# Powered ankle brace, right leg

## Who and why
People with cerebral palsy who walk in our gait lab need help at push-off and with lifting the toes. We need a motor-driven ankle exoskeleton to train and study their gait.

## Volume and cost
- 2 a year
- Parts and outside work: €2,500 each; no tooling budget

## Assistance
- Both directions: 11 N m peak, 7.5 N m continuous
- Ankle speed: 250°/s
- Free travel: 40° toes up and 40° toes down
- Mechanical limits that can be reduced to 25° or less each way for a wearer
- Duty: one-hour sessions, about one assisted step a second

## Strength
- Ankle structure: 30 N m
- Drive mounting: 880 N towards the ankle

## Fit
- Mass on the leg: at most 1 kg
- In the shoe: at most 210 x 100 mm, raising the foot by at most 6 mm
- In walking, nothing more than 55 mm outboard of the skin
- Top at most 420 mm above the sole
- Lower leg up to 90 mm wide; closure takes up 30 mm of girth
- Shin support moves 50 mm in height without tools

## Must work with
- Existing separate pack: 24 V battery, motor driver, controller and pull-stop; motor rated 90 W
- 3-pin motor plug, 5-pin Hall plug, 5-pin sensor plug at 3.3 V
- Controller needs ankle torque, ankle angle and pressure under the ball of the foot, and must notice a broken pressure lead

## Environment
- Dry, indoor, supervised use

**Design reasoning**

## What the ankle asks of the motor

A 22 mm, 90 W, 24 V gearmotor gives 2.4 N m continuous and 3.5 N m peak through 89:1. At 16,300 rpm its output turns at 183 rpm. At 95% efficiency, a second stage needs at least 11 / (3.5 x 0.95) = 3.3:1 for torque. Speed allows at most 183 x 6 / 250 = 4.4:1. I take 30:8, or 3.75:1.

- Peak: 3.5 x 3.75 x 0.95 = 12.5 N m
- Continuous: 2.4 x 3.75 x 0.95 = 8.5 N m
- Speed: 183 x 6 / 3.75 = 293°/s

The 8-tooth sprocket has a pitch radius of 10.45 mm, so the chain pulls 3.5 / 0.01045 = 335 N at peak. The cuff's centre is 194.5 mm above the ankle and presses on the shin with 12.5 / 0.1945 = 64 N.

## Where an 82 mm gearmotor can go

| Layout | Result |
|---|---|
| On the ankle axis, pointing outboard | 82 mm of motor breaks the 55 mm limit, and 3.5 N m is too little without another stage |
| Along the upright | Slim, but needs a right-angle gear stage and its housing |
| At the waist, with cable sheaths | Lightest leg, but needs two ropes for two directions, and sheath friction changes with every bend |
| **Across the front of the shin** | The motor adds nothing outboard of the upright; parallel shafts allow a plain chain |

One 20 mm square upright stands outboard of the leg. The motor lies 51 mm ahead of it and 144.7 mm above the ankle. A firm pad in the cuff's nose holds the shin 9 mm behind the motor.

## Running a chain through the upright

With the chain beside the tube, its pull would bend the tube sideways, and the brace would be wider. I put it in the tube's middle plane. The 05B-1 chain is 8.6 mm over its pins and passes through 10 mm windows.

The ankle sprocket is a horseshoe with 60° of rim removed for the tube. One spoke rises inside the tube to a hub on the axle, between the two bushes, so the chain's pull goes straight to them. The hub is an easy fit on the axle and turns with it. Two spacers, 44 mm apart, carry the torque to the foot's link.

The horseshoe has a price. Beyond about 30° toes up, the rear run leaves from the end of the rim. At 47° its lever is about 4% shorter, and peak push-off falls to about 12.0 N m.

There is no tensioner. The motor bracket slides 1.5 mm up or down on slots, and an M6 bolt clamps it on a crush sleeve. At about 9 kN of preload and a friction of 0.15, two faces hold 2,700 N.

The sprocket's nose runs in a third bush in the bracket's thin arm, which spares the gearhead an overhung load. With 880 N there, the 3 x 19.5 mm arm sees 880 x 36 / 190 = 167 MPa at its root, against 276 MPa at yield.

## The pivot and its limits

Flanged PTFE composite bushes, 8 x 10 x 5.5 mm, suit slow swinging and need only a 10 mm seat. At an estimated 800 N, the pressure is 800 / (8 x 5.5) = 18 MPa. A ground steel sleeve is the axle; the shoulder screw only clamps it.

A plug in the tube's lower end backs both bushes and carries a finger with two polyurethane pads. Posts on the foot's link meet them 28 mm below the pivot, with 12.5 / 0.0283 = 442 N. Three holes on each side set 47, 33.5 or 20° toes up and 49, 35.5 or 22° toes down.

## Measuring torque, angle and pressure

The link narrows to a neck 12 mm wide and 10 mm thick. At 30 N m its stress is 30,000 / 240 = 125 MPa, or about 0.17% strain, which suits a full gauge bridge.

A magnet in the tube passes a Hall sensor on the foot's board when the shin is upright. The controller gives no torque before that, then counts the motor's Hall steps, and checks and corrects the count at each later pass. A 100 kΩ resistor lies across the pressure film. An unloaded film then reads 3.0 V and a broken lead 3.3 V.

The 4 mm sensor cable loops behind the tube, so that the ankle can swing, and enters its plug round a 12 mm bend. The eight motor leads hang on the inner side and end in the two motor plugs.

## Metal where carbon would need moulds

A carbon tube, footplate and cuff would be lighter. For two a year without tooling money, I cut them from aluminium bar and sheet. The tube's wall is 2.5 mm because the windows open the section where the cuff twists it. Above them it is bored to 18 mm.

At 30 N m a window corner still sees an estimated 278 MPa. Common 6061-T6 tube yields at 276, so the upright is 7075-T6, which yields at about 500 MPa: 500 / 278 = 1.8 times the estimate. It is wire-cut from bar, at a higher price than ready-made tube.

| Pieces | Material | Process and what it asks |
|---|---|---|
| Upright tube | 7075-T6 | wire-cut from bar, drilled, milled, painted; rounded window corners |
| Motor bracket, motor block, cam lever | 6061-T6 | milled; cutter radii in pockets |
| Pivot plug, torque link | 7075-T6 | milled |
| Footplate, cuff | 7075-T6 | laser cut, bent, the sole milled; wide bend radii. The footplate's 15.5 mm is 5.1 times its sheet, and handbooks ask about 6 in T6: it needs a wider bend, or bending soft and hardening afterwards |
| Packing plate | 6061-T6 | laser cut, drilled |
| Motor sprocket | C45 | turned, milled, broached, hardened, nose ground |
| Ankle sprocket | C45 | laser cut, teeth and web milled, hardened |
| Pivot sleeve | 42CrMo4 | turned, hardened, ground |
| Crush sleeve, spacers, stop posts | 6061-T6 | turned |
| Cam pin, pivot washer; thrust washer | 303 stainless; acetal | turned |
| Cuff slider, sensor housing, lid, plug holder | PETG | filament printed |
| Shin pad | foam | milled |
| Other pads, liner, insole; strap, hook tab | foam; fabric | cut from sheet |
| Stop pads | TPU | cut from strip |
| Sensor board | FR4 | etched, soldered |

Gearmotor, chain, bushes, gauges, film sensor, connectors and screws are bought.

## A cuff that moves by hand

The printed slider has two collars on the tube. A cam lever with 0.7 mm of eccentricity closes the lower, slit collar and locks past centre. The cuff moves 3 mm down and 60 mm up, or off the tube's top. Strap and calf pad stop 38 mm short of the cuff, which leaves room to pull the closure tight.

## Building and servicing it

1. Glue crush sleeve, magnet and plug into the tube, with the plug on a mandrel. Ream the four bush seats as one and press in the bushes.
2. Slide on the bracket with its bush; add the motor on its block.
3. Hold the ankle sprocket in the tube's fork, push the link's axle through, then screw sprocket and link together.
4. Close the chain with the bracket low. Push the bracket up until the front run gives 3 mm, tighten it and seal the setting with epoxy.
5. Fit the sensor box, footplate and cuff.

To take up chain wear, cut the epoxy and set the bracket again. The footplate comes off with three screws and one plug.

## Check against the brief

| Target | Verdict |
|---|---|
| 11 N m peak, 7.5 continuous | Met: 12.5 and 8.5; about 12.0 and 8.2 at full toes up |
| 250°/s | Met: 293 |
| 40° each way; reducible to 25° | Met: 47 and 49; 20 and 22 |
| Hourly duty | To be tested; footplate estimated at 117 MPa against 160 in fatigue |
| 30 N m structure | Missed at the gearhead, which would see 30 / 3.75 = 8 N m and needs a clutch. The tube holds by calculation: 278 MPa at a window corner against about 500 at yield. The stops would see 30 / 0.0283 = 1,060 N; pads, posts and finger must be worked out for that before release |
| 880 N at the mounting | To be tested; calculated at 167 MPa in the thin arm, with 2,700 N of grip on the tube |
| 1 kg | Open: about 910 g before guard and clutch, already over my 793 g working budget; to be weighed with both |
| Shoe room 210 x 100, 6 mm | Met: 190 x 88; 5.3 mm at the thickest place |
| 55 mm outboard | Met: 49 mm, at the pivot screw |
| 420 mm high | Met: about 387 mm with the cuff raised and the shin leaning back |
| 90 mm leg; 30 mm take-up; 50 mm height | Met: 100, 38 and 63 mm |
| 24 V, 90 W, plugs | Met; the driver is set to limit current to 4.5 A |
| Sensing | Provided; to be tested |
| Dry, supervised use | Met; the joint has no seals |
| €2,500 | Not costed; aluminium for carbon, printed housings and bought drive parts serve it, the wire-cut tube doesn't. Parts and outside work have yet to be priced, before any are ordered |

Three weak spots remain besides the footplate's bend and the stops' unproven strength. The chain is unguarded, so hands and loose clothing must stay clear. It needs a printed guard over both runs and both sprockets, which must let the horseshoe swing, leave room for a clutch at the motor and fit in the 90 g left below 1 kg. No slip clutch protects the gearhead. One must go between gearhead and motor sprocket, so that a slip leaves the horseshoe's gap at the tube, slipping above 3.5 N m at the gearhead but below the brief overload its maker allows; its room and its share of those 90 g have to be worked out. The controller will find a slip when it checks its angle count at the magnet. The stops can be changed only with the footplate off.

The model that follows still has a bare chain and no clutch. Both hold up its release, as do the footplate's bend and the stops' strength: nobody should walk in the brace until they are put right.

design.py (build123d, millimetres) builds the pieces and their assembly, and ends with product, the parts list, where each made piece names the folder of its shop programs. Its other words: bodies: what moves as one, the first standing still; joins: how the copies of a body hold; joints: a tree, each at 0 in the pose drawn; after: joints that move first; holds_by: the pair that keeps a setting, or hand, or load; lifted: off the floor for this move; stops: copies that meet at the end of a range; couples: gears, screws, belts and cables; cables: drawn only; order: each copy with the way it comes from, and how far; show: about six seconds of the product at work; stands: false if it is held, hung or bolted down; mounted: what a wall, door or bench holds; comes_out: pulls right out; in_place: wound, tied or threaded where it sits; yearly: how many are made in a year; spec: the ratings, loads, sizes and flows of such a product; drives: what moves each axis; tools: tool points with their payload; unit: two parts of one bought reducer or screw; tolerances: datums, sizes and fits that matter, by piece. Part 1 of 3:

FILE: design.py
"""Chain-drive ankle exoskeleton for the right leg.

x points to the toes, y to the other leg. Heights are measured from the ankle axis.
"""
import math

from build123d import *


ANKLE_HEIGHT = 92  # ankle axis above the footplate's underside
SHIN_LEAN = 4
TOES_UP, TOES_DOWN = 47, 49  # from the upright shin to the two stops at their widest setting

# Chain 05B-1 and sprockets, ISO 606
PITCH, LINKS, CONNECTING_LINK = 8, 58, 12
ROLLER_D, CHAIN_PIN_D, CHAIN_W = 5, 2.31, 8.6
INNER_W, INNER_LINK_W, OUTER_PLATE_T = 3, 4.77, 0.75
PLATE_H, PLATE_WAIST = 7.1, 5.4
SMALL_TEETH, LARGE_TEETH = 8, 30
SMALL_TIP_R, LARGE_TIP_R = 12, 40.2
SEAT_R = 2.56
TOOTH_W = 2.66
TOOTH_BEVEL = 0.6  # each side of the tips, at 30 degrees
CENTRES = 153.4  # as set on the bracket's slots: the 58 pitches keep 0.15 of slack at most
MOTOR_X = 51
MOTOR_Z = math.sqrt(CENTRES**2 - MOTOR_X**2)

# Upright tube
TUBE, TUBE_R = 20, 4
TUBE_WALL = 2.5  # bears the cuff's twist where the windows open the section
TUBE_BOTTOM, TUBE_TOP = -20, 285
TOP_BORE_D, TOP_BORE_END = 18, 120  # drilled out above the windows, for lightness
WINDOW_W, WINDOW_R = 10, 1.8
FORK_TOP = -1.5
INNER_CHEEK_R = 16  # rounded off about the pivot for the sprocket spacers
HORN_WINDOW = (20.5, 40)
FRONT_WINDOW = (76, 108, 3.5)
REAR_WINDOW = (44, 78, 4.9)
CRUSH_D = 11
INDEX_AT, INDEX_D, INDEX_T, INDEX_HOLE, INDEX_SINK = (2.5, 18), 6, 3, 6.1, 1.5  # the magnet lies opposite the board's Hall sensor when the shin is upright

# Pivot plug and ankle stops: two posts on the torque link meet the polyurethane pads of the plug's finger
PLUG_GLUE, PLUG_TOP, PLUG_BOTTOM, PLUG_TOP_R, PLUG_CHAMFER = 0.1, 15, -8, 2, 1
HUB_SLOT_W, HUB_SLOT_TOP = 3.6, 7.2
FINGER_Y, FINGER_STEP, FINGER_NECK, FINGER_END, FINGER_R = (4, 12), -18, -23.5, -32.5, 5
STOP_PAD, STOP_PAD_T = 8, 3
POST_D, POST_L, POST_HOLE = 8, 8, 4.2
POST_R, POST_ANGLE = 30, 66.5  # the outermost hole of each wing, from straight down
POST_STEP, POST_SETTINGS = 13.5, 3  # toes up 47, 33.5 or 20 degrees; toes down 49, 35.5 or 22

# Motor bracket and block
SLEEVE, SLEEVE_H = 30, 35
OPENING, OPENING_R = 20.2, 4.1
BOLT_HOLE, BOLT_L = 6.1, 35
BOLT_SLOT_W, CHAIN_TRIM = 6.6, 1.5  # the bracket slides so far up or down to tension the chain
SINK_SIZE, BOLT_SINK, POCKET_R = (24, 29), 3, 3.5  # keeps nut and bolt end off the shin
REAR_POCKET_SIZE, REAR_POCKET_DEPTH = (20, 29), 3.4  # lightens the sleeve's rear wall
ARM_POCKET_X, ARM_POCKET_SIZE, ARM_POCKET_FLOOR = 22, (10, 27), 9.5  # lightens the thick arm from the shin's side
THICK_ARM_Y, THICK_ARM_END = (7, 14), 38.7
THIN_ARM_Y, THIN_ARM_END = (-8, -5), 58.5
THIN_ARM_H, THIN_ARM_R = 19.5, 7
ROOT_R = 1.5  # where the arms leave the sleeve
LEAD_IN = 0.4
BLOCK_FRONT = 5  # ahead of the motor axis
BLOCK_RING_R = 11.8
BLOCK_RECESS, BLOCK_RECESS_H, BLOCK_RECESS_BACK = 1, 26, -11.5
BLOCK_SCREW_Z, BLOCK_SCREW_Y = 14.6, 10.8
BLOCK_TAP_DEPTH = 10
GROOVE_W, GROOVE_L, GROOVE_R, GROOVE_FLOOR = 10, 9.5, 3.3, 9  # in the thick arm's end: it locates the block's tongue
TONGUE_FIT, TONGUE_L, BLOCK_RELIEF = 0.04, 9, 0.1
CRUSH_BAND, FLANK_BAND = 0.02, 0.012  # plus or minus, on each end of the crush sleeve and on each flank of opening, groove and tongue

# Gearmotor, from the gearhead's face
MOTOR_FACE_Y = 10
MOTOR_D, FLANGE_L, GEARHEAD_L, MOTOR_L, END_CAP_L = 22, 5, 33, 48.6, 3
PILOT_D, PILOT_L, FACE_PCD, FACE_SCREWS = 14, 2, 19, 6
SHAFT_D, SHAFT_FLAT, SHAFT_L, SHAFT_COLLAR = 6, 2.5, 17.4, 2.5
RING_GEAR_D, SUN_D, PLANET_D = 19, 5.2, 6.7
STAGE_RATIOS = (57 / 13, 4.5, 4.5)  # 89:1
PINION_HUB_D, PINION_NECK_D, PINION_PLAY = 11.6, 10, 0.05
SET_SCREW_Y, PINION_FLOAT = 4.8, 0.2  # it is slid into line with the ankle sprocket, then set

# Flanged composite bushes, steel-backed PTFE: housings H7, journals f7 and ground
BUSH_BORE, BUSH_D, BUSH_FLANGE_D, BUSH_WALL = 8, 10, 15, 1
PIVOT_BUSH_L, TIP_BUSH_L = 5.5, 4  # all three are ISO 3547, 5.5 long; the tip bush is faced on a mandrel to lie flush with the thin arm
BUSH_CHAMFER = BUSH_WALL  # on the flange's side of each seat: it clears the bend under the flange
JOURNAL_D = BUSH_BORE - 0.03

# Pivot
PIVOT_D, SHOULDER_L = 5, 30
PIVOT_BORE = 5.1
PIVOT_WASHER_D, PIVOT_WASHER_T = 11, 1.4
PIVOT_COLLAR_D, PIVOT_SEAT_D, PIVOT_PRESS, END_PLAY = 14, 8, 0.02, 0.1  # the sleeve round the shoulder screw
JOURNAL_Y, JOURNAL_ROOT_R = TUBE / 2 + BUSH_WALL + END_PLAY, 0.6

# Ankle sprocket
HORN_GAP = 60  # degrees of rim that are cut away
RIM_R = 25.5
LOBE_X, LOBE_TOP, LOBE_R, CUTOUT_BOTTOM = 15.3, 2.2, 6, -15
HORN_HOLE_D, HORN_HOLE_R, HORN_HOLE_ANGLE = 2.8, 30.5, 50
DRIVE_X, DRIVE_Z = 22, -4.5  # the two screws
HUB_D, HUB_BORE = 13, 8.03  # inside the tube: takes the chain's pull straight to the bushes
SPOKE_W, SPOKE_NECK, SPOKE_ROOT_W = 5.4, -8.6, 9.4  # swings in the tube's fork
SPACER_D, SPIGOT_D, SPIGOT_L = 10, 7, 2
WEB_R, WEB_TOP, WEB_MARGIN, WEB_CORNER_R, WEB_DEPTH = 32.5, -11, 2.5, 3, 1.6  # the web is recessed from the link's side, for lightness

# Torque link
LINK_Y = JOURNAL_Y + PIVOT_WASHER_T
LINK_T = 10
LINK_BACK = LINK_Y + LINK_T
LINK_TOP, LINK_TOP_W = 10, 27
WING_R, WING_END, WING_END_R = 6, (21, -20.2), 7
WING_FLARE, WING_FLARE_L = 20, 12  # round the outermost stop hole
WING_T, WING_STEP = 5, 4.8  # thinned from the foot's side, so far below the sprocket screws, for the stop screws' heads
NECK_W, NECK_TOP = 12, -11.5  # the gauged section
FOOT_SCREW_PITCH, FOOT_SCREW_Z, FOOT_BOSS_R = 15.5, -35, 4.7
EAR_X, EAR_T = 9, 6  # the bar's two ends
PACKING_T = 2.28  # between link and footplate
NUT_POCKET_D, NUT_POCKET_Y = 13, 18.7  # the nut stands wholly on the screw's thread
GAUGE_Z = -21

# Sensor housing, lid and board
HOUSING_X, HOUSING_W, HOUSING_TOP, HOUSING_R, HOUSING_WALL = -5, 27, 32, 5, 1.5
HOUSING_REAR = HOUSING_X - HOUSING_W / 2
HOUSING_BOTTOM = LINK_TOP + 0.3
BOARD_W, BOARD_H, BOARD_T, BOARD_R = 23.2, 17.8, 1, 3.4
BOARD_Y, BOARD_Z = 19.5, (HOUSING_BOTTOM + HOUSING_TOP) / 2
BOARD_HOLES, BOARD_HOLE_D = [(-8.2, 5.5), (8.2, 5.5)], 2.4
LID_T, LID_SCREW_X, CAP_D, CAP_H, LID_SINK = 2, 12.5, 13, 4.6, 1
GAUGE_LEAD_X = -8
CABLE_D, CABLE_Y, CABLE_Z, FILM_LEAD_Z = 4, 17.5, 15.5, 21
SNOUT_L, SNOUT_H, CABLE_BITE = 2.5, 7, 0.5  # housing and lid grip the cable's jacket
HOLDER_X, HOLDER_Z, HOLDER_TILT, HOLDER_BACK = -4, 94, 50, 3  # the plug looks up and back, past the bracket

# Footplate
TAB_Y = LINK_BACK + PACKING_T
TAB_TOP, TAB_W, TAB_R = -14, 62, 11
TAB_WAIST, TAB_WAIST_R, TAB_HOLE = -57, 20, 5.3
TAB_WINDOW, TAB_WINDOW_Z = (48, 11), -23  # lightens the tab above its screws
TAB_BASE, RIB_END_H = (-TAB_W / 2, 130), 5  # the tab runs on as a rib past the ball of the foot
TAB_T, SOLE_BEND_R = 3.04, 15.5  # tab, bend and rib keep the sheet's thickness
SOLE_T, SOLE_BLEND_R = 1.6, 450  # the sole is milled thinner, and blends into the bend
SOLE_EDGE = TAB_Y + TAB_T + SOLE_BEND_R
SOLE = [(TAB_BASE[0], SOLE_EDGE, 0), (TAB_BASE[1], SOLE_EDGE, 0), (TAB_BASE[1], 54, 40), (140, 78, 50), (140, 113, 16), (88, 113, 20), (58, 80, 40), (20, 80, 40), (-5, 90, 40),
        (-50, 90, 20), (-50, 56, 12), (TAB_BASE[0], 51, 8)]  # x, y, corner radius; it ends short of the toes, which bend with the shoe
FILM_AT, FILM_SIZE, FILM_T, TAIL_W, TAIL_END = (113, 88), 44, 0.3, 8, 70  # its flat tail ends so many degrees up the bend, under the insole
FILM_RESISTOR, FILM_LEAD_T = (1.6, 0.8, 0.45), 0.3  # size 0603, across the tail's end; the lead is flat
GROMMET_AT, GROMMET_HOLE, GROMMET_BORE, GROMMET_D, GROMMET_LIP = (-26, -38), 4, 2.5, 6.4, 0.8  # the lead's way through the tab, above the shoe
INSOLE_T = 2
PAD_W, PAD_TOP, PAD_T, PAD_R = 64, 5, 5, 15

# Cuff slider and cam clamp
COLLAR_W, COLLAR_OUT, SLIDER_BACK = 28.4, -13.7, 17.5
LOWER_COLLAR, UPPER_COLLAR = (172.5, 191.5), (212, 224)
SLIDE_FIT, CLAMP_FIT = 0.4, 0.35  # the cam takes up the lower collar's play
COLLAR_LEAD_IN = 1.5
BACK_WINDOW, BACK_WINDOW_R, BACK_WINDOW_Z = (18, 15), 4, 201  # lightens the back plate, behind the tube
SLIT, EAR_OUT, FRONT_EAR, REAR_EAR = 2.6, -22, 5.2, -6.5  # the slit as printed: it stays open when the collar grips
CLIP_AT, CLIP_R, CLIP_BORE, CLIP_MOUTH, CLIP_Z = (19, 1.5), 6.2, 6, 4.4, (214.5, 220.5)
CUFF_DOWN, CUFF_UP = 3, 60
CAM_X, CAM_Y, CAM_Z = 13.5, -17.5, sum(LOWER_COLLAR) / 2
CAM_R, CAM_THROW, OVER_CENTRE = 5.3, 0.7, 10
CAM_PIN_D, CAM_BORE, CAM_H, CAM_SLOT = 5, 5.1, 11, 4
LEVER_ANGLE, LEVER_L, LEVER_H, LEVER_T, LEVER_OPEN = 10, 33, 14, 4, 180
LEVER_FLARE, HEEL_Y, HEEL_R = 10, 12, 2
THRUST_D, THRUST_T, THRUST_BORE = 10, 1.5, 3.2
NUT_SEAT, NUT_ROOM = -5.5, 9.4  # takes a washer and the socket that sets the clamp
STUD_L = 27
CUFF_SCREW_X, CUFF_SCREW_Z, INSERT_D = -2, (180, 214), 5

# Cuff, strap and pads; a run lists straight lengths and (outer radius, angle) bends
CUFF_Z, CUFF_T, CUFF_LEAN, CUFF_REAR = (160, 229), 1.9, 9, -32
CUFF_MID = sum(CUFF_Z) / 2
CUFF_START = 8
CUFF_RUN = [(50, 44), 23.5, (22, 98), 62, (38, 38)]  # 100 wide inside the liner
CUFF_WINDOW_H, CUFF_WINDOW_R, CUFF_WINDOW_FRONT, CUFF_WINDOW_REAR = 48, 10, 26, -15  # lightens the inner side, from ahead of the flank's middle back to the rivets
TAIL_CUT = (11, 30)  # off the top corner of each end, above the strap
SHIN_X, SHIN_Y, SHIN_R, SHIN_PAD_REAR = 31, 67, 45, 10  # the pad's cradle holds the shin 9 behind the motor
CORE_AT, CORE_SIZE, CORE_DEPTH = (43.5, 64.5), (25.5, 16.5), 60  # a hollow that lets the pad give at the shin bone's crest
LINER_T, LINER_Z, LINER_LEADS = 3, (163, 226), (19, 3)
CUFF_CORNER_R, CUFF_SCREW_HOLE, LINER_HOLE = 4, 4.4, 9
STRAP_T, STRAP_Z, STRAP_LAP = 2, (160, 198), 16
STRAP_CORNER, STRAP_FLAT = (34, 50), 6
HOOK_WRAP = 56  # degrees of the calf's arc; the tab laps the strap by 60
CALF_PAD_T, CALF_PAD_Z = 5, (157, 228)
RIVET_X, RIVET_Z, RIVET_HOLE = -24, (169, 189), 3.2

# Motor leads: the line along which they hang, and where they are tied
LEAD_LINE = [(MOTOR_X, MOTOR_FACE_Y + GEARHEAD_L + MOTOR_L, MOTOR_Z), (52, 103, 142), (54, 115, 134), (55, 122, 120), (53, 125, 97), (57, 128, 78), (62, 130, 59), (61, 130, 43), (55, 130, 29), (48, 128, 5), (41, 127, -16)]
TIE_POINT, BUNDLE_D = 8, 5.4
PHASE_PLUG_AT, HALL_PLUG_AT = (33, 124, -45), (42, 131, -48)

UP = (Align.CENTER, Align.CENTER, Align.MIN)
DOWN = (Align.CENTER, Align.CENTER, Align.MAX)


def polar(r, angle):
    return Vector(r, 0).rotate(Axis.Z, angle)


def side(y):
    """The side view at y: its sketches read x and z, and a positive extrusion runs outward."""
    return Plane.XZ.offset(-y)


def corners_at(sketch, *points):
    return [min(sketch.vertices(), key=lambda v: (Vector(v) - Vector(*p)).length) for p in points]


def pitch_radius(teeth):
    return PITCH / 2 / math.sin(math.pi / teeth)


def turned(*profile):
    """A solid of revolution about z through (radius, z) corners."""
    with BuildPart() as part:
        with BuildSketch(Plane.XZ):
            Polygon(*profile, align=None)
        revolve(axis=Axis.Z)
    return part.part


# ---------------------------------------------------------------- chain drive

CHAIN_LEAN = math.degrees(math.atan2(MOTOR_X, MOTOR_Z))
CHAIN_SPREAD = math.degrees(math.asin((pitch_radius(LARGE_TEETH) - pitch_radius(SMALL_TEETH)) / CENTRES))
FRONT_TANGENT = CHAIN_SPREAD - CHAIN_LEAN
CHAIN_RUN = CENTRES * math.cos(math.radians(CHAIN_SPREAD)) / PITCH
FIRST_PIN = (90 - HORN_GAP / 2 - SHIN_LEAN - FRONT_TANGENT) * LARGE_TEETH / 360 % 1
PINION_PHASE = FRONT_TANGENT + (FIRST_PIN - CHAIN_RUN) % 1 * 360 / SMALL_TEETH


def chain_links():
    """Each link's place, from the foot of the front run up and round the motor sprocket."""
    small, large, motor = pitch_radius(SMALL_TEETH), pitch_radius(LARGE_TEETH), Vector(MOTOR_X, MOTOR_Z)
    wrap = 180 - 2 * CHAIN_SPREAD
    rear = FRONT_TANGENT + wrap
    on_small = wrap / 360 * SMALL_TEETH
    slack_run = LINKS - CHAIN_RUN - on_small - (360 - wrap) / 360 * LARGE_TEETH
    pins = []
    for s in (FIRST_PIN + k for k in range(LINKS)):
        if s < CHAIN_RUN:
            pins.append(polar(large, FRONT_TANGENT) + polar(s * PITCH, FRONT_TANGENT + 90))
        elif s < CHAIN_RUN + on_small:
            pins.append(motor + polar(small, FRONT_TANGENT + (s - CHAIN_RUN) * 360 / SMALL_TEETH))
        elif s < CHAIN_RUN + on_small + slack_run:
            pins.append(motor + polar(small, rear) + polar((s - CHAIN_RUN - on_small) * PITCH * CHAIN_RUN / slack_run, rear + 90))
        else:
            pins.append(polar(large, FRONT_TANGENT - (LINKS - s) * 360 / LARGE_TEETH))
    return [Location((p + q) / 2, (0, 0, math.degrees(math.atan2(q.Y - p.Y, q.X - p.X)))) for p, q in zip(pins, pins[1:] + pins[:1])]


def chain_plate():
    eye, waist = PLATE_H / 2, PLATE_WAIST / 2
    r = ((PITCH / 2) ** 2 + waist**2 - eye**2) / (2 * (eye - waist))
    x, y = PITCH / 2 * r / (r + eye), (waist + r) * eye / (r + eye)
    with BuildSketch() as plate:
        with BuildLine():
            for s in (1, -1):
                ThreePointArc((s * x, -s * y), (s * (PITCH / 2 + eye), 0), (s * x, s * y))
                ThreePointArc((s * x, s * y), (0, s * waist), (-s * x, s * y))
        make_face()
    return plate.sketch


def make_chain():
    plate, gap = chain_plate(), INNER_LINK_W + 0.1
    with BuildPart() as inner:
        extrude(plate, amount=INNER_LINK_W / 2, both=True)
        Box(3 * PITCH, PITCH, INNER_W, mode=Mode.SUBTRACT)
        with GridLocations(PITCH, 0, 2, 1):
            Cylinder(ROLLER_D / 2, INNER_W)
            Hole(CHAIN_PIN_D / 2 + 0.1)
    with BuildPart() as outer:
        extrude(plate, amount=gap / 2 + OUTER_PLATE_T, both=True)
        Box(3 * PITCH, PITCH, gap, mode=Mode.SUBTRACT)
        with GridLocations(PITCH, 0, 2, 1):
            Cylinder(CHAIN_PIN_D / 2, CHAIN_W)
    with BuildPart() as connecting:  # its spring clip lies on the outer side, open end up
        add(outer.part)
        with BuildSketch(Plane.XY.offset(gap / 2 + OUTER_PLATE_T)):
            SlotCenterToCenter(PITCH, 6)
            with Locations((PITCH / 4, 0)):
                Rectangle(1.5 * PITCH, 1.4, mode=Mode.SUBTRACT)
        extrude(amount=0.5)
    links = [connecting if k == CONNECTING_LINK else inner if k % 2 else outer for k in range(LINKS)]
    return Part(Compound([link.solid().moved(place) for link, place in zip(links, chain_links())]).wrapped)


def tooth_outline(teeth, tip_r):
    """A whole wheel with the ISO 606 gap: roller seat, two flanks, tip land. A seat lies on +x."""
    step, seat = 360 / teeth, Vector(pitch_radius(teeth), 0)
    half_seat, flank_r = (130 - 90 / teeth) / 2, 0.12 * ROLLER_D * (teeth + 2)
    foot = seat + polar(SEAT_R, 180 - half_seat)
    centre = seat + polar(SEAT_R + flank_r, 180 - half_seat)
    span = math.degrees(math.acos((tip_r**2 + centre.length**2 - flank_r**2) / (2 * tip_r * centre.length)))
    tip_angle = math.degrees(math.atan2(centre.Y, centre.X)) - span
    tip = polar(tip_r, tip_angle)
    belly = centre + ((foot + tip) / 2 - centre).normalized() * flank_r
    below = [Vector(p.X, -p.Y) for p in (tip, belly, foot)]
    arcs = [below, (below[2], seat - Vector(SEAT_R, 0), foot), (foot, belly, tip), (tip, polar(tip_r, step / 2), polar(tip_r, step - tip_angle))]
    with BuildSketch() as wheel:
        with BuildLine():
            for k in range(teeth):
                for arc in arcs:
                    ThreePointArc(*(p.rotate(Axis.Z, k * step) for p in arc))
        make_face()
    return wheel.sketch


def rim_profile(tip_r):
    """The bevelled rim, from its inner face round to its outer."""
    start, land = tip_r - TOOTH_BEVEL / math.tan(math.radians(30)), TOOTH_W / 2 - TOOTH_BEVEL
    return [(start, -TOOTH_W / 2), (tip_r, -land), (tip_r, land), (start, TOOTH_W / 2)]


def rim_bevels(tip_r):
    """The two rings that the bevels take off the tips."""
    start, out = rim_profile(tip_r)[0][0], 2 * TOOTH_BEVEL / math.tan(math.radians(30))
    return [turned((start, s * TOOTH_W / 2), (start + out, s * TOOTH_W / 2), (start + out, s * (TOOTH_W / 2 - 2 * TOOTH_BEVEL))) for s in (1, -1)]


PINION_HUB_END = SHAFT_COLLAR + PINION_FLOAT - MOTOR_FACE_Y
PINION_NECK_END, PINION_NOSE_END = -THIN_ARM_Y[1] - BUSH_WALL - 0.5, SHAFT_L - MOTOR_FACE_Y


def pinion_bore():
    with BuildSketch() as bore:
        Circle(SHAFT_D / 2 + PINION_PLAY / 2)
        with Locations((SHAFT_FLAT + PINION_PLAY / 2, 0)):
            Rectangle(SHAFT_D, SHAFT_D, align=(Align.MIN, Align.CENTER), mode=Mode.SUBTRACT)
    return bore.sketch


def make_motor_sprocket():
    teeth, bevels, bore = tooth_outline(SMALL_TEETH, SMALL_TIP_R), rim_bevels(SMALL_TIP_R), pinion_bore()
    with BuildPart() as sprocket:
        extrude(teeth, amount=TOOTH_W / 2, both=True)
        add(bevels, mode=Mode.SUBTRACT)
        Cylinder(PINION_HUB_D / 2, -PINION_HUB_END, align=DOWN)
        Cylinder(PINION_NECK_D / 2, PINION_NECK_END, align=UP)
        Cylinder(JOURNAL_D / 2, PINION_NOSE_END, align=UP)  # runs in the tip bush, and bridges the shaft's flat
        chamfer(sprocket.edges().sort_by(Axis.Z)[-1], 0.3)
        extrude(bore, amount=10, both=True, mode=Mode.SUBTRACT)  # D-bore
        with Locations(Location((0, 0, -SET_SCREW_Y), (0, 90, 0))):
            Cylinder(1.5, PINION_HUB_D, align=UP, mode=Mode.SUBTRACT)  # M3, onto the shaft's flat
    return sprocket.part


DRIVE_SCREWS = [(s * DRIVE_X, DRIVE_Z) for s in (1, -1)]
HORN_HOLES = [polar(HORN_HOLE_R, angle) for angle in (HORN_HOLE_ANGLE, 180 - HORN_HOLE_ANGLE)]


def ankle_sprocket_cutout():
    far = polar(2 * LARGE_TIP_R, 90 - HORN_GAP / 2)
    with BuildSketch() as cutout:
        Circle(RIM_R)
        with Locations((0, LOBE_TOP)):
            Rectangle(3 * RIM_R, 2 * RIM_R, align=(Align.CENTER, Align.MAX), mode=Mode.SUBTRACT)
        with Locations((0, CUTOUT_BOTTOM)):
            Rectangle(2 * LOBE_X, RIM_R, align=(Align.CENTER, Align.MIN))
        Polygon((0, 0), (far.X, far.Y), (-far.X, far.Y), align=None)
        for x, z, r in ((LOBE_X, LOBE_TOP, LOBE_R), (RIM_R, LOBE_TOP, 3), (LOBE_X, CUTOUT_BOTTOM, 5.5)):
            fillet(corners_at(cutout, (x, z), (-x, z)), r)
        spoke = [(SPOKE_W / 2, 0), (SPOKE_W / 2, SPOKE_NECK), (SPOKE_ROOT_W / 2, CUTOUT_BOTTOM)]
        Polygon(*spoke, *((-x, z) for x, z in reversed(spoke)), align=None, mode=Mode.SUBTRACT)
        Circle(HUB_D / 2, mode=Mode.SUBTRACT)
        for x, z, r in ((SPOKE_W / 2, 1 - HUB_D / 2, 2), (*spoke[1], 4), (*spoke[2], 3)):
            fillet(corners_at(cutout, (x, z), (-x, z)), r)
    return cutout.sketch


def ankle_sprocket_recess():
    with BuildSketch() as recess:
        Circle(WEB_R)
        for width, bottom in ((2 * WEB_R, WEB_TOP), (2 * (LOBE_X + WEB_MARGIN), CUTOUT_BOTTOM - WEB_MARGIN)):
            with Locations((0, bottom)):
                Rectangle(width, 2 * WEB_R, align=(Align.CENTER, Align.MIN), mode=Mode.SUBTRACT)
        fillet(recess.vertices(), WEB_CORNER_R)
    return recess.sketch


def make_ankle_sprocket():
    teeth, bevels, cutout, recess = tooth_outline(LARGE_TEETH, LARGE_TIP_R), rim_bevels(LARGE_TIP_R), ankle_sprocket_cutout(), ankle_sprocket_recess()
    with BuildPart() as sprocket:
        with BuildSketch():
            add(teeth, rotation=90 - HORN_GAP / 2)
            add(cutout, mode=Mode.SUBTRACT)
            Circle(HUB_BORE / 2, mode=Mode.SUBTRACT)
            with Locations(*DRIVE_SCREWS):
                Circle(SPIGOT_D / 2, mode=Mode.SUBTRACT)
            with Locations(*HORN_HOLES):
                Circle(HORN_HOLE_D / 2, mode=Mode.SUBTRACT)
        extrude(amount=TOOTH_W / 2, both=True)
        add(bevels, mode=Mode.SUBTRACT)
        with BuildSketch(Plane.XY.offset(-TOOTH_W / 2)):
            add(recess)
        extrude(amount=WEB_DEPTH, mode=Mode.SUBTRACT)
    return sprocket.part


SPACER_L = LINK_Y - TOOTH_W / 2
SPIGOT_FIT_D, SPACER_BORE = SPIGOT_D - 0.08, 5.2


def make_sprocket_spacer():
    with BuildPart() as spacer:
        Cylinder(SPACER_D / 2, SPACER_L)
        Cylinder(SPIGOT_FIT_D / 2, SPACER_L + 2 * SPIGOT_L)
        chamfer([e for e in spacer.edges().filter_by(GeomType.CIRCLE) if abs(e.center().Z) > SPACER_L / 2 + 1], 0.3)
        Hole(SPACER_BORE / 2)
    return spacer.part


# ---------------------------------------------------------------- shin

def tube_windows(chain_window):
    """The fork and two windows of one wall; the sketch reads y and z."""
    with BuildSketch() as windows:
        for low, high, r in ((TUBE_BOTTOM - 5, FORK_TOP, WINDOW_R), (*HORN_WINDOW, WINDOW_R), chain_window):
            with Locations((0, (low + high) / 2)):
                RectangleRounded(WINDOW_W, high - low, r)
    return windows.sketch


def make_upright_tube():
    front, rear = tube_windows(FRONT_WINDOW), tube_windows(REAR_WINDOW)
    top_bore = turned((0, TOP_BORE_END - TOP_BORE_D / 2 / math.tan(math.radians(59))), (TOP_BORE_D / 2, TOP_BORE_END), (TOP_BORE_D / 2, TUBE_TOP), (0, TUBE_TOP))
    with BuildPart() as tube:
        with BuildSketch(Plane.XY.offset(TUBE_BOTTOM)):
            RectangleRounded(TUBE, TUBE, TUBE_R)
            RectangleRounded(TUBE - 2 * TUBE_WALL, TUBE - 2 * TUBE_WALL, TUBE_R - TUBE_WALL, mode=Mode.SUBTRACT)
        extrude(amount=TUBE_TOP - TUBE_BOTTOM)
        add(top_bore, mode=Mode.SUBTRACT)
        for way, windows in ((1, front), (-1, rear)):
            with BuildSketch(Plane.YZ):
                add(windows)
            extrude(amount=way * TUBE, mode=Mode.SUBTRACT)
        with BuildSketch(side(0)):
            Rectangle(2 * TUBE, -2 * TUBE_BOTTOM, align=(Align.CENTER, Align.MAX))
            Circle(INNER_CHEEK_R, mode=Mode.SUBTRACT)
        extrude(amount=-TUBE, mode=Mode.SUBTRACT)
        with Locations(Plane.XZ.offset(TUBE / 2), Plane.ZX.offset(TUBE / 2)):
            CounterSinkHole(BUSH_D / 2, BUSH_D / 2 + BUSH_CHAMFER, counter_sink_angle=90)
        with Locations(Plane.XZ):
            with Locations((0, MOTOR_Z)):
                Hole(CRUSH_D / 2)
        with BuildSketch(side(TUBE / 2)):
            with Locations(INDEX_AT):
                Circle(INDEX_HOLE / 2)
        extrude(amount=INDEX_SINK, mode=Mode.SUBTRACT)
    return tube.part


PLUG_W, PLUG_SHOULDER_R = TUBE - 2 * (TUBE_WALL + PLUG_GLUE), INNER_CHEEK_R + PLUG_GLUE
# The finger's rear and front face: each post touches its pad at the end of the ankle's travel.
FINGER_X = [s * (POST_R * math.sin(math.radians(POST_ANGLE - travel)) - POST_D / 2 - STOP_PAD_T) for s, travel in ((-1, TOES_UP), (1, TOES_DOWN))]


def plug_core():
    """The plug's side view before it is tapered."""
    with BuildSketch() as core:
        with Locations((0, PLUG_TOP)):
            Rectangle(PLUG_W, PLUG_TOP - FINGER_END, align=(Align.CENTER, Align.MAX))
        fillet(core.vertices().group_by(Axis.Y)[-1], PLUG_TOP_R)
    return core.sketch


def plug_outline():
    core, half, (rear, front) = plug_core(), PLUG_W / 2, FINGER_X
    with BuildSketch() as outline:
        add(core)
        Polygon((half, PLUG_TOP), (-half, PLUG_TOP), (-half, PLUG_BOTTOM), (rear, FINGER_NECK), (rear, FINGER_END), (front, FINGER_END), (front, FINGER_NECK), (half, PLUG_BOTTOM),
                align=None, mode=Mode.INTERSECT)
        fillet(corners_at(outline, (rear, FINGER_NECK), (front, FINGER_NECK)), FINGER_R)
    return outline.sketch


def make_pivot_plug():
    # fills the tube's lower end: it backs both bush seats, and its finger takes the stops
    core, outline = plug_core(), plug_outline()
    with BuildPart() as plug:
        with BuildSketch(side(0)):
            add(core)
        extrude(amount=PLUG_W / 2, both=True)
        chamfer([e for face in plug.faces().filter_by(Axis.Y) for e in face.edges() if e.center().Z > FINGER_END + 1], PLUG_CHAMFER)
        with BuildSketch(side(FINGER_Y[1])):  # the finger's shoulder stops on the tube's inner cheek
            Rectangle(PLUG_W, -FINGER_END, align=(Align.CENTER, Align.MAX))
            Circle(PLUG_SHOULDER_R, mode=Mode.SUBTRACT)
        extrude(amount=FINGER_Y[1] - FINGER_Y[0])
        with BuildSketch(side(0)):
            add(outline)
        extrude(amount=TUBE, both=True, mode=Mode.INTERSECT)
        for y, z, wide in ((HUB_SLOT_W / 2, HUB_SLOT_TOP, HUB_SLOT_W), (0, PLUG_BOTTOM, TUBE), (FINGER_Y[0], FINGER_STEP, TUBE)):  # room for the ankle sprocket
            with Locations((0, y, z)):
                Box(TUBE, wide, PLUG_TOP - FINGER_END, align=(Align.CENTER, Align.MAX, Align.MAX), mode=Mode.SUBTRACT)
        with Locations(Plane.XZ):
            Hole(BUSH_D / 2)
    return plug.part


def make_stop_pad():
    # polyurethane, 95 Shore A
    with BuildPart() as pad:
        Box(STOP_PAD, STOP_PAD, STOP_PAD_T, align=UP)
    return pad.part


CRUSH_L, CRUSH_FIT_D = OPENING - 0.06, CRUSH_D - 0.06


def make_crush_sleeve():
    # the bolt clamps the bracket on its two ends, and it carries the chain's pull into both side walls
    with BuildPart() as sleeve:
        Cylinder(CRUSH_FIT_D / 2, CRUSH_L)
        chamfer(sleeve.edges().filter_by(GeomType.CIRCLE), 0.3)
        Hole(BOLT_HOLE / 2)
    return sleeve.part


def thin_arm_outline():
    with BuildSketch() as arm:
        Rectangle(THIN_ARM_END, THIN_ARM_H, align=(Align.MIN, Align.CENTER))
        fillet(arm.vertices().group_by(Axis.X)[-1], THIN_ARM_R)
    return arm.sketch


def bolt_slot():
    with BuildSketch() as slot:
        SlotCenterToCenter(2 * CHAIN_TRIM, BOLT_SLOT_W, rotation=90)
    return slot.sketch


def bracket_pocket(x, size):
    with BuildSketch() as pocket:
        with Locations((x, 0)):
            RectangleRounded(*size, POCKET_R)
    return pocket.sketch


def groove_outline():
    """With its flared mouth, which clears the tongue's root."""
    with BuildSketch() as groove:
        with Locations((THICK_ARM_END, 0)):
            RectangleRounded(2 * GROOVE_L, GROOVE_W, GROOVE_R)
            Rectangle(GROOVE_L, SLEEVE_H, align=(Align.MIN, Align.CENTER))
        fillet(corners_at(groove, *((THICK_ARM_END, s * GROOVE_W / 2) for s in (1, -1))), 2.2)
    return groove.sketch


def make_motor_bracket():
    arm, slot, groove = thin_arm_outline(), bolt_slot(), groove_outline()
    sink, pocket, rear = bracket_pocket(0, SINK_SIZE), bracket_pocket(ARM_POCKET_X, ARM_POCKET_SIZE), bracket_pocket(0, REAR_POCKET_SIZE)
    with BuildPart() as bracket:
        Box(SLEEVE, SLEEVE, SLEEVE_H)
        with BuildSketch(side(THICK_ARM_Y[1])):
            Rectangle(THICK_ARM_END, SLEEVE_H, align=(Align.MIN, Align.CENTER))
        extrude(amount=THICK_ARM_Y[1] - THICK_ARM_Y[0])
        with BuildSketch(side(THIN_ARM_Y[1])):
            add(arm)
        extrude(amount=THIN_ARM_Y[1] - THIN_ARM_Y[0])
        roots = [e for e in bracket.edges() if abs(e.center().X - SLEEVE / 2) < 0.01 and THIN_ARM_Y[0] - 0.01 < e.center().Y < THICK_ARM_Y[0] + 0.01 and abs(e.center().Z) < THIN_ARM_H / 2 + 0.01]
        fillet(roots, ROOT_R)
        with BuildSketch():
            RectangleRounded(OPENING, OPENING, OPENING_R)
        extrude(amount=SLEEVE_H, both=True, mode=Mode.SUBTRACT)
        chamfer(bracket.faces().sort_by(Axis.Z)[0].inner_wires().edges(), LEAD_IN)
        with Locations(Plane.XZ):
            with Locations((MOTOR_X, 0)):
                Hole(BUSH_D / 2)
        for y, size in zip(THIN_ARM_Y, (LEAD_IN, BUSH_CHAMFER)):
            chamfer([e for e in bracket.edges().filter_by(GeomType.CIRCLE) if abs(e.radius - BUSH_D / 2) < 0.01 and abs(e.center().Y - y) < 0.01], size)
        for shape, depth in ((slot, SLEEVE), (sink, BOLT_SINK), (pocket, SLEEVE / 2 - ARM_POCKET_FLOOR), (groove, SLEEVE / 2 - GROOVE_FLOOR)):
            with BuildSketch(side(SLEEVE / 2)):
                add(shape)
            extrude(amount=depth, mode=Mode.SUBTRACT)
        with BuildSketch(Plane.YZ.offset(-SLEEVE / 2)):
            add(rear)
        extrude(amount=REAR_POCKET_DEPTH, mode=Mode.SUBTRACT)
        with Locations(Plane.YZ.offset(THICK_ARM_END)):
            with Locations((BLOCK_SCREW_Y, BLOCK_SCREW_Z), (BLOCK_SCREW_Y, -BLOCK_SCREW_Z)):
                Hole(1.5, BLOCK_TAP_DEPTH)  # M3
    return bracket.part


BLOCK_BACK = THICK_ARM_END - MOTOR_X
BLOCK_OUTER, BLOCK_INNER = MOTOR_FACE_Y - THICK_ARM_Y[0], MOTOR_FACE_Y - THICK_ARM_Y[1]
BLOCK_WALL, TONGUE_SEAT = BLOCK_OUTER - BLOCK_RECESS, MOTOR_FACE_Y - GROOVE_FLOOR
BLOCK_SEAT_D, BLOCK_PILOT_D = MOTOR_D + 0.2, PILOT_D + 0.05


def block_outline():
    with BuildSketch() as outline:
        with Locations((BLOCK_BACK, 0)):
            Rectangle(BLOCK_FRONT - BLOCK_BACK, SLEEVE_H, align=(Align.MIN, Align.CENTER))
            RectangleRounded(2 * TONGUE_L, GROOVE_W - TONGUE_FIT, GROOVE_R)
        Circle(BLOCK_RING_R)
        fillet([v for v in outline.vertices() if min(abs(v.X - BLOCK_FRONT), abs(v.X - BLOCK_BACK)) < 0.01 and abs(v.Y) < BLOCK_RING_R], 1.8)
    return outline.sketch


def block_recess():
    with BuildSketch() as recess:
        with Locations((BLOCK_RECESS_BACK, 0)):
            RectangleRounded(2 * MOTOR_D, BLOCK_RECESS_H, 3, align=(Align.MIN, Align.CENTER))
    return recess.sketch


def make_motor_block():
    outline, recess = block_outline(), block_recess()
    with BuildPart() as block:
        with BuildSketch(Plane.XY.offset(BLOCK_INNER)):
            add(outline)
        extrude(amount=BLOCK_OUTER - BLOCK_INNER)
        with BuildSketch(Plane.XY.offset(BLOCK_WALL)):
            add(recess)
        extrude(amount=BLOCK_RECESS, mode=Mode.SUBTRACT)
        with Locations((BLOCK_BACK + BLOCK_RELIEF, 0, TONGUE_SEAT)):  # the tongue's underside lies on the groove's floor
            Box(2 * TONGUE_L, SLEEVE_H, BLOCK_OUTER, align=(Align.MAX, Align.CENTER, Align.MIN), mode=Mode.SUBTRACT)
        with BuildSketch():  # the gearhead's nose sits in here, bare at the front
            Circle(BLOCK_SEAT_D / 2)
            with Locations((BLOCK_FRONT, 0)):
                Rectangle(MOTOR_D, SLEEVE_H, align=(Align.MIN, Align.CENTER))
        extrude(amount=BLOCK_INNER, mode=Mode.SUBTRACT)
        Hole(BLOCK_PILOT_D / 2)
        with PolarLocations(FACE_PCD / 2, FACE_SCREWS):
            Hole(1.1)
        with Locations(Plane.YZ):
            with Locations(*((s * BLOCK_SCREW_Z, MOTOR_FACE_Y - BLOCK_SCREW_Y) for s in (1, -1))):
                Hole(1.6)
    return block.part


# The gearmotor is bought whole
STAGES = [(-5.2, -8, -15), (-15.3, -17.5, -23), (-23.3, -25.5, -30.5)]  # carrier from, planets from, planets to
MOTOR_END = -GEARHEAD_L - MOTOR_L
CAN_BORE, ROTOR_SHAFT_D, MAGNET_D, MAGNET_Z = 21, 4, 10, (-41, -72)


def carrier(stage):
    front, middle, back = STAGES[stage]
    with BuildPart() as part:
        with Locations((0, 0, front)):
            Cylinder(RING_GEAR_D / 2 - 1, front - middle, align=DOWN)
        with Locations((0, 0, middle)):
            with PolarLocations((RING_GEAR_D + SUN_D) / 4, 3):
                Cylinder(PLANET_D / 2, middle - back, align=DOWN)
        if stage:  # the sun of the stage in front
            with Locations((0, 0, front)):
                Cylinder(SUN_D / 2, STAGES[stage - 1][1] - front - 0.2, align=UP)
    return part.part


def make_gearhead_flange():
    with BuildPart() as flange:
        Cylinder(MOTOR_D / 2, FLANGE_L, align=DOWN)
        Cylinder(PILOT_D / 2, PILOT_L, align=UP)
        Hole(SHAFT_D / 2 + 0.03)
        with PolarLocations(FACE_PCD / 2, FACE_SCREWS):
            Hole(1, FLANGE_L - 0.3)  # M2
    return flange.part


def make_gearhead_ring():
    r, bore = MOTOR_D / 2, RING_GEAR_D / 2
    return turned((bore, -FLANGE_L), (r, -FLANGE_L), (r, -GEARHEAD_L), (3, -GEARHEAD_L), (3, 2 - GEARHEAD_L), (bore, 2 - GEARHEAD_L))


def make_gearhead_output():
    planets = carrier(0)
    with BuildPart() as output:
        add(planets)
        with Locations((0, 0, STAGES[0][0])):
            Cylinder(SHAFT_D / 2, SHAFT_L - STAGES[0][0], align=UP)
        chamfer(output.edges().sort_by(Axis.Z)[-1], 0.3)
        with Locations((0, 0, SHAFT_COLLAR)):
            Cylinder(4, SHAFT_COLLAR - PILOT_L - 0.05, align=DOWN)
        with Locations((SHAFT_FLAT, 0, SHAFT_COLLAR)):
            Box(SHAFT_D, SHAFT_D, SHAFT_L, align=(Align.MIN, Align.CENTER, Align.MIN), mode=Mode.SUBTRACT)
    return output.part


def make_gearhead_middle_stage():
    return carrier(1)


def make_gearhead_first_stage():
    return carrier(2)


def make_motor_can():
    r, bore, seat, end = MOTOR_D / 2, CAN_BORE / 2, ROTOR_SHAFT_D / 2 + 0.03, MOTOR_END + END_CAP_L
    return turned((seat, -GEARHEAD_L), (r - 0.4, -GEARHEAD_L), (r, -GEARHEAD_L - 0.4), (r, end), (bore, end), (bore, -GEARHEAD_L - 5), (seat, -GEARHEAD_L - 5))


def make_motor_winding():
    with BuildPart() as winding:
        with BuildSketch(Plane.XY.offset(MAGNET_Z[0] + 2)):
            Circle(CAN_BORE / 2)
            Circle(MAGNET_D / 2 + 0.4, mode=Mode.SUBTRACT)
        extrude(amount=MAGNET_Z[1] - MAGNET_Z[0] - 3)
    return winding.part


def make_motor_end_cap():
    r, bore, seat, front = MOTOR_D / 2, CAN_BORE / 2, ROTOR_SHAFT_D / 2 + 0.03, MOTOR_END + END_CAP_L
    return turned((0, MOTOR_END), (r - 1, MOTOR_END), (r, MOTOR_END + 1), (r, front), (bore, front), (bore, front + 4), (seat, front + 4), (seat, front - 0.5), (0, front - 0.5))


def make_motor_rotor():
    shaft, magnet, sun, end = ROTOR_SHAFT_D / 2, MAGNET_D / 2, SUN_D / 2, MOTOR_END + END_CAP_L - 0.4
    front, back = STAGES[2][1] - 0.2, -GEARHEAD_L + 0.1
    return turned((0, end), (shaft, end), (shaft, MAGNET_Z[1]), (magnet, MAGNET_Z[1]), (magnet, MAGNET_Z[0]), (shaft, MAGNET_Z[0]), (shaft, back), (sun, back), (sun, front), (0, front))


# ---------------------------------------------------------------- pivot and foot

def make_pivot_washer():
    with BuildPart() as washer:
        Cylinder(PIVOT_WASHER_D / 2, PIVOT_WASHER_T, align=UP)
        Hole(PIVOT_BORE / 2)
    return washer.part


PIVOT_SPIGOT_D, PIVOT_SPIGOT_END = PIVOT_SEAT_D + PIVOT_PRESS, NUT_POCKET_Y - 0.2


def make_pivot_sleeve():
    # the ankle's axle: pressed into the link, it runs in both bushes, and the shoulder screw only clamps it; its length suits the tube
    with BuildPart() as sleeve:
        Cylinder(JOURNAL_D / 2, 2 * JOURNAL_Y)
        with Locations((0, 0, -JOURNAL_Y)):
            Cylinder(PIVOT_COLLAR_D / 2, LINK_Y - JOURNAL_Y, align=DOWN)
            Cylinder(PIVOT_SPIGOT_D / 2, PIVOT_SPIGOT_END - JOURNAL_Y, align=DOWN)
        rims = sleeve.edges().filter_by(GeomType.CIRCLE).group_by(Axis.Z)
        chamfer(rims[0] + rims[-1], 0.3)
        fillet(rims[-2].sort_by(SortBy.RADIUS)[0], JOURNAL_ROOT_R)
        Hole(PIVOT_BORE / 2)
    return sleeve.part


FOOT_SCREWS = [(k * FOOT_SCREW_PITCH, FOOT_SCREW_Z) for k in (-1, 0, 1)]
LID_SCREWS = [(s * LID_SCREW_X, 0) for s in (1, -1)]
WING_ENDS = [(s * WING_END[0], WING_END[1]) for s in (1, -1)]
POST_HOLES = [polar(POST_R, s * (POST_ANGLE - k * POST_STEP) - 90) for k in range(POST_SETTINGS) for s in (1, -1)]
SPIGOT_SEAT = SPIGOT_L + 0.3


def link_bar():
    with BuildSketch() as bar:
        with Locations((0, FOOT_SCREW_Z)):
            SlotCenterToCenter(2 * FOOT_SCREW_PITCH, 2 * FOOT_BOSS_R)
    return bar.sketch

def link_outline():
    """Hub with two wings, the gauged neck, and the bar that takes the footplate."""
    bar, inner, outer = link_bar(), WING_END[0] - WING_END_R, Vector(WING_END) + polar(WING_END_R, -WING_FLARE)
    shoulder, bar_top = (DRIVE_X + WING_R, DRIVE_Z + WING_R), FOOT_SCREW_Z + FOOT_BOSS_R
    right = [WING_END, *((p.X, p.Y) for p in (outer, outer + polar(WING_FLARE_L, 90 - WING_FLARE))), shoulder, (LINK_TOP_W / 2 + 2, LINK_TOP)]
    with BuildSketch() as outline:
        Polygon(*right, *((-x, z) for x, z in reversed(right)), align=None)
        fillet(corners_at(outline, *((s * x, z) for x, z in right[2:] for s in (1, -1))), WING_R)
        with Locations(*WING_ENDS):
            Circle(WING_END_R)
        slot = inner - NECK_W / 2
        with Locations(*((s * (inner - slot / 2), NECK_TOP - 10) for s in (1, -1))):
            SlotOverall(20, slot, rotation=90, mode=Mode.SUBTRACT)
        with Locations((0, FOOT_SCREW_Z)):
            Rectangle(NECK_W, -FOOT_SCREW_Z, align=(Align.CENTER, Align.MIN))
        add(bar)
        fillet(corners_at(outline, (NECK_W / 2, bar_top), (-NECK_W / 2, bar_top)), 3)
    return outline.sketch


def link_steps():
    with BuildSketch() as steps:
        with Locations(*((s * (EAR_X + FOOT_SCREW_PITCH / 2), FOOT_SCREW_Z) for s in (1, -1))):
            Rectangle(FOOT_SCREW_PITCH, 2 * FOOT_BOSS_R + 1)
    return steps.sketch


def wing_steps():
    with BuildSketch() as steps:
        for s in (1, -1):
            with Locations(Location((s * DRIVE_X, DRIVE_Z), s * WING_FLARE) * Location((-s * WING_STEP / 2, -WING_STEP))):
                Rectangle(4 * WING_END_R, 3 * WING_END_R, align=(Align.CENTER, Align.MAX))
        Rectangle(4 * DRIVE_X, 2 * (WING_END_R + 1 - WING_END[1]), mode=Mode.INTERSECT)
    return steps.sketch


def make_torque_link():
    outline, steps, wings = link_outline(), link_steps(), wing_steps()
    with BuildPart() as link:
        with BuildSketch(side(LINK_BACK)):
            add(outline)
        extrude(amount=LINK_T)
        with BuildSketch(side(LINK_BACK - EAR_T)):
            add(steps)
        extrude(amount=LINK_T, mode=Mode.SUBTRACT)
        with BuildSketch(side(LINK_BACK)):
            Circle(NUT_POCKET_D / 2)
        extrude(amount=LINK_BACK - NUT_POCKET_Y, mode=Mode.SUBTRACT)
        with BuildSketch(side(LINK_BACK)):
            add(wings)
        extrude(amount=LINK_T - WING_T, mode=Mode.SUBTRACT)
        with Locations(side(LINK_Y)):
            Hole(PIVOT_SEAT_D / 2)
            with Locations(*DRIVE_SCREWS):
                CounterBoreHole(2.5, SPIGOT_D / 2, SPIGOT_SEAT)  # M5
            with Locations(*FOOT_SCREWS):
                Hole(2.5)  # M5
            with Locations(*LID_SCREWS):
                Hole(1.5)  # M3
            with Locations(*POST_HOLES):
                Hole(POST_HOLE / 2)
    return link.part


def make_stop_post():
    # with the footplate off, it is screwed into the hole that suits the wearer; it stops the drive ahead of the gauged neck and the foot
    with BuildPart() as post:
        Cylinder(POST_D / 2, POST_L)
        chamfer(post.edges().filter_by(GeomType.CIRCLE), 0.3)
        Hole(2)  # M4
    return post.part


def make_packing_plate():
    bar = link_bar()
    with BuildPart() as plate:
        with BuildSketch():
            add(bar)
            with Locations(*FOOT_SCREWS):
                Circle(TAB_HOLE / 2, mode=Mode.SUBTRACT)
        extrude(amount=PACKING_T)
    return plate.part


BOARD_POSTS = [(HOUSING_X + x, BOARD_Z + z) for x, z in BOARD_HOLES]


def housing_outline(inset=0):
    with BuildSketch() as outline:
        with Locations((HOUSING_X, BOARD_Z)):
            RectangleRounded(HOUSING_W - 2 * inset, HOUSING_TOP - HOUSING_BOTTOM - 2 * inset, HOUSING_R - inset)
        if not inset:
            with Locations((HOUSING_REAR - SNOUT_L, CABLE_Z)):
                RectangleRounded(SNOUT_L + HOUSING_R, SNOUT_H, 1, align=(Align.MIN, Align.CENTER))
    return outline.sketch


def make_sensor_housing():
    outside, inside = housing_outline(), housing_outline(HOUSING_WALL)
    with BuildPart() as housing:
        with BuildSketch(side(LINK_BACK)):
            add(outside)
        extrude(amount=LINK_T)
        with BuildSketch(side(LINK_BACK)):
            add(inside)
        extrude(amount=LINK_T - HOUSING_WALL, mode=Mode.SUBTRACT)
        with BuildSketch(side(BOARD_Y)):
            with Locations(*BOARD_POSTS):
                Circle(2.6)
        extrude(amount=BOARD_Y - LINK_Y)
        with BuildSketch(side(BOARD_Y)):
            with Locations(*BOARD_POSTS):
                Circle(0.85)  # pilots for the tapping screws
        extrude(amount=BOARD_Y - LINK_Y - 0.9, mode=Mode.SUBTRACT)
        with BuildSketch(Plane.YZ.offset(HOUSING_REAR - SNOUT_L)):  # open notches: the board lifts out with its leads on
            for z, d in ((CABLE_Z, CABLE_D), (FILM_LEAD_Z, 1.2)):
                with Locations((CABLE_Y, z)):
                    Circle(d / 2)
                    Rectangle(LINK_T, d, align=(Align.MIN, Align.CENTER))
        extrude(amount=SNOUT_L + HOUSING_R, mode=Mode.SUBTRACT)
    return housing.part


def make_sensor_lid():
    # closes the housing, covers the pivot's nut and the gauge leads
    outside = housing_outline()
    with BuildPart() as lid:
        with BuildSketch(side(LINK_BACK)):
            add(outside)
            with Locations((HOUSING_X + HOUSING_W / 2, -CAP_D / 2 - 2)):
                RectangleRounded(19.5, BOARD_Z + CAP_D / 2, 2, align=(Align.MAX, Align.MIN))
            SlotCenterToCenter(2 * LID_SCREW_X, 8)
        extrude(amount=-LID_T)
        with BuildSketch(side(LINK_BACK)):
            Circle(CAP_D / 2)
        extrude(amount=-CAP_H)
        with BuildSketch(side(LINK_BACK)):
            Circle(CAP_D / 2 - 1.5)
        extrude(amount=1 - CAP_H, mode=Mode.SUBTRACT)
        with BuildSketch(side(LINK_BACK)):
            with Locations(*BOARD_POSTS):
                Circle(2.4)
        extrude(amount=LINK_BACK - BOARD_Y - BOARD_T)
        with BuildSketch(side(LINK_BACK)):  # the tongue that bears on the cable
            with Locations((HOUSING_REAR - SNOUT_L, CABLE_Z)):
                Rectangle(SNOUT_L + HOUSING_WALL - 0.2, CABLE_D - 0.6, align=(Align.MIN, Align.CENTER))
        extrude(amount=LINK_BACK - CABLE_Y - CABLE_D / 2 + CABLE_BITE)
        with BuildSketch(side(LINK_BACK)):
            with Locations((GAUGE_LEAD_X, 0)):
                Rectangle(2.2, 2 * (HOUSING_BOTTOM + 6))
        extrude(amount=-1, mode=Mode.SUBTRACT)
        with Locations(side(LINK_BACK)):
            with Locations(*LID_SCREWS):
                Hole(1.7)
            with Locations(*BOARD_POSTS):
                Hole(BOARD_HOLE_D / 2)
        with BuildSketch(side(LINK_BACK + LID_T)):
            with Locations(*BOARD_POSTS):
                Circle(2.3)
        extrude(amount=LID_SINK, mode=Mode.SUBTRACT)
    return lid.part


def make_sensor_board():
    with BuildPart() as board:
        with BuildSketch():
            RectangleRounded(BOARD_W, BOARD_H, BOARD_R)
            with Locations(*BOARD_HOLES):
                Circle(BOARD_HOLE_D / 2, mode=Mode.SUBTRACT)
        extrude(amount=BOARD_T)
    return board.part


BEND_TOP = TAB_T + SOLE_BEND_R - ANKLE_HEIGHT
# The tread, from the sole's inner edge round to the top of the bend. Its sketches read -y and z.
BLEND_ANGLE = math.degrees(math.acos(1 - (TAB_T - SOLE_T) / (SOLE_BLEND_R - SOLE_BEND_R)))
BLEND_START = SOLE_EDGE + (SOLE_BLEND_R - SOLE_BEND_R) * math.sin(math.radians(BLEND_ANGLE))
SOLE_INNER = max(y for _, y, _ in SOLE)
TREAD_PLANE = Plane((0, 0, -ANKLE_HEIGHT), x_dir=(0, -1, 0), z_dir=(-1, 0, 0))
TREAD_START = (-SOLE_INNER, SOLE_T)
TREAD_RUN = [SOLE_INNER - BLEND_START, (SOLE_BLEND_R, BLEND_ANGLE), (SOLE_BEND_R, 90 - BLEND_ANGLE)]


def sole_outline():
    with BuildSketch() as sole:
        Polygon(*((x, y) for x, y, _ in SOLE), align=None)
        for x, y, r in SOLE:
            if r:
                fillet(corners_at(sole, (x, y)), r)
    return sole.sketch


def tab_outline():
    (rear, end), front, toe = TAB_BASE, TAB_W / 2, BEND_TOP + RIB_END_H
    with BuildSketch() as tab:
        Polygon((rear, BEND_TOP), (end, BEND_TOP), (end, toe), (front, TAB_WAIST), (front, TAB_TOP), (rear, TAB_TOP), align=None)
        fillet(corners_at(tab, (front, TAB_TOP), (rear, TAB_TOP)), TAB_R)
        fillet(corners_at(tab, (front, TAB_WAIST)), TAB_WAIST_R)
        fillet(corners_at(tab, (end, toe)), RIB_END_H)
        with Locations((0, TAB_WINDOW_Z)):
            SlotOverall(*TAB_WINDOW, mode=Mode.SUBTRACT)
        with Locations(*FOOT_SCREWS):
            Circle(TAB_HOLE / 2, mode=Mode.SUBTRACT)
        with Locations(GROMMET_AT):
            Circle(GROMMET_HOLE / 2, mode=Mode.SUBTRACT)
    return tab.sketch


def make_footplate():
    sole, tab, thinning = sole_outline(), tab_outline(), band(TREAD_START, TREAD_RUN[:2], 0, TAB_T)
    with BuildPart() as plate:
        with BuildSketch(Plane.XY.offset(-ANKLE_HEIGHT)):
            add(sole)
        extrude(amount=TAB_T)
        with BuildSketch(Plane.YZ.offset(TAB_BASE[0])):
            with Locations((SOLE_EDGE, BEND_TOP)):
                Circle(SOLE_BEND_R + TAB_T)
                Circle(SOLE_BEND_R, mode=Mode.SUBTRACT)
                Rectangle(2 * SOLE_BEND_R, 2 * SOLE_BEND_R, align=Align.MAX, mode=Mode.INTERSECT)
        extrude(amount=TAB_BASE[1] - TAB_BASE[0])
        with BuildSketch(side(TAB_Y + TAB_T)):
            add(tab)
        extrude(amount=TAB_T)
        with BuildSketch(TREAD_PLANE):
            add(thinning)
        extrude(amount=2 * TAB_BASE[1], both=True, mode=Mode.SUBTRACT)
    return plate.part


def make_insole():
    # covers the metal, the film, its tail and its lead
    sole, section = sole_outline(), band(TREAD_START, TREAD_RUN, 0, INSOLE_T)
    with BuildPart() as insole:
        with BuildSketch(TREAD_PLANE):
            add(section)
        extrude(amount=2 * TAB_BASE[1], both=True)
        with BuildSketch():
            add(sole)
            with Locations((TAB_BASE[0], TAB_Y)):
                Rectangle(TAB_BASE[1] - TAB_BASE[0], SOLE_EDGE - TAB_Y, align=Align.MIN)
        extrude(amount=-ANKLE_HEIGHT, mode=Mode.INTERSECT)
    return insole.part


def make_ankle_pad():
    with BuildPart() as pad:
        with BuildSketch() as outline:
            with Locations((0, BEND_TOP)):  # it runs down to the insole, and covers the film's lead
                Rectangle(PAD_W, PAD_TOP - BEND_TOP, align=(Align.CENTER, Align.MIN))
            fillet(outline.vertices().group_by(Axis.Y)[-1], PAD_R)
            with Locations(*FOOT_SCREWS):
                Circle(5.5, mode=Mode.SUBTRACT)  # room for the screw heads
        extrude(amount=PAD_T)
    return pad.part


def make_force_sensor():
    section = band(TREAD_START, [*TREAD_RUN[:2], (SOLE_BEND_R, TAIL_END - BLEND_ANGLE)], 0, FILM_T)
    with BuildPart() as film:
        with BuildSketch(TREAD_PLANE):
            add(section)
        extrude(amount=2 * TAB_BASE[1], both=True)
        with BuildSketch():
            with Locations(FILM_AT):
                RectangleRounded(FILM_SIZE, FILM_SIZE, 4)
                Rectangle(TAIL_W, FILM_AT[1], align=(Align.CENTER, Align.MAX))
        extrude(amount=-ANKLE_HEIGHT, mode=Mode.INTERSECT)
    return film.part


def in_bend(x, angle, lift):
    """A place over the footplate's bend, so many degrees up from the sole; its z leaves the metal."""
    return Location((x, SOLE_EDGE, BEND_TOP), (-angle, 0, 0)) * Location((0, 0, lift - SOLE_BEND_R))


def make_film_resistor():
    with BuildPart() as resistor:
        Box(*FILM_RESISTOR, align=UP)
    return resistor.part


def make_grommet():
    bore, neck, lip = GROMMET_BORE / 2, GROMMET_HOLE / 2, GROMMET_D / 2
    half = [(neck, TAB_T / 2), (lip, TAB_T / 2), (lip, TAB_T / 2 + GROMMET_LIP), (bore, TAB_T / 2 + GROMMET_LIP)]
    return turned(*half, *((r, -z) for r, z in reversed(half)))


def make_strain_gauge():
    with BuildPart() as gauge:
        Box(8, 7, 0.3, align=UP)
    return gauge.part
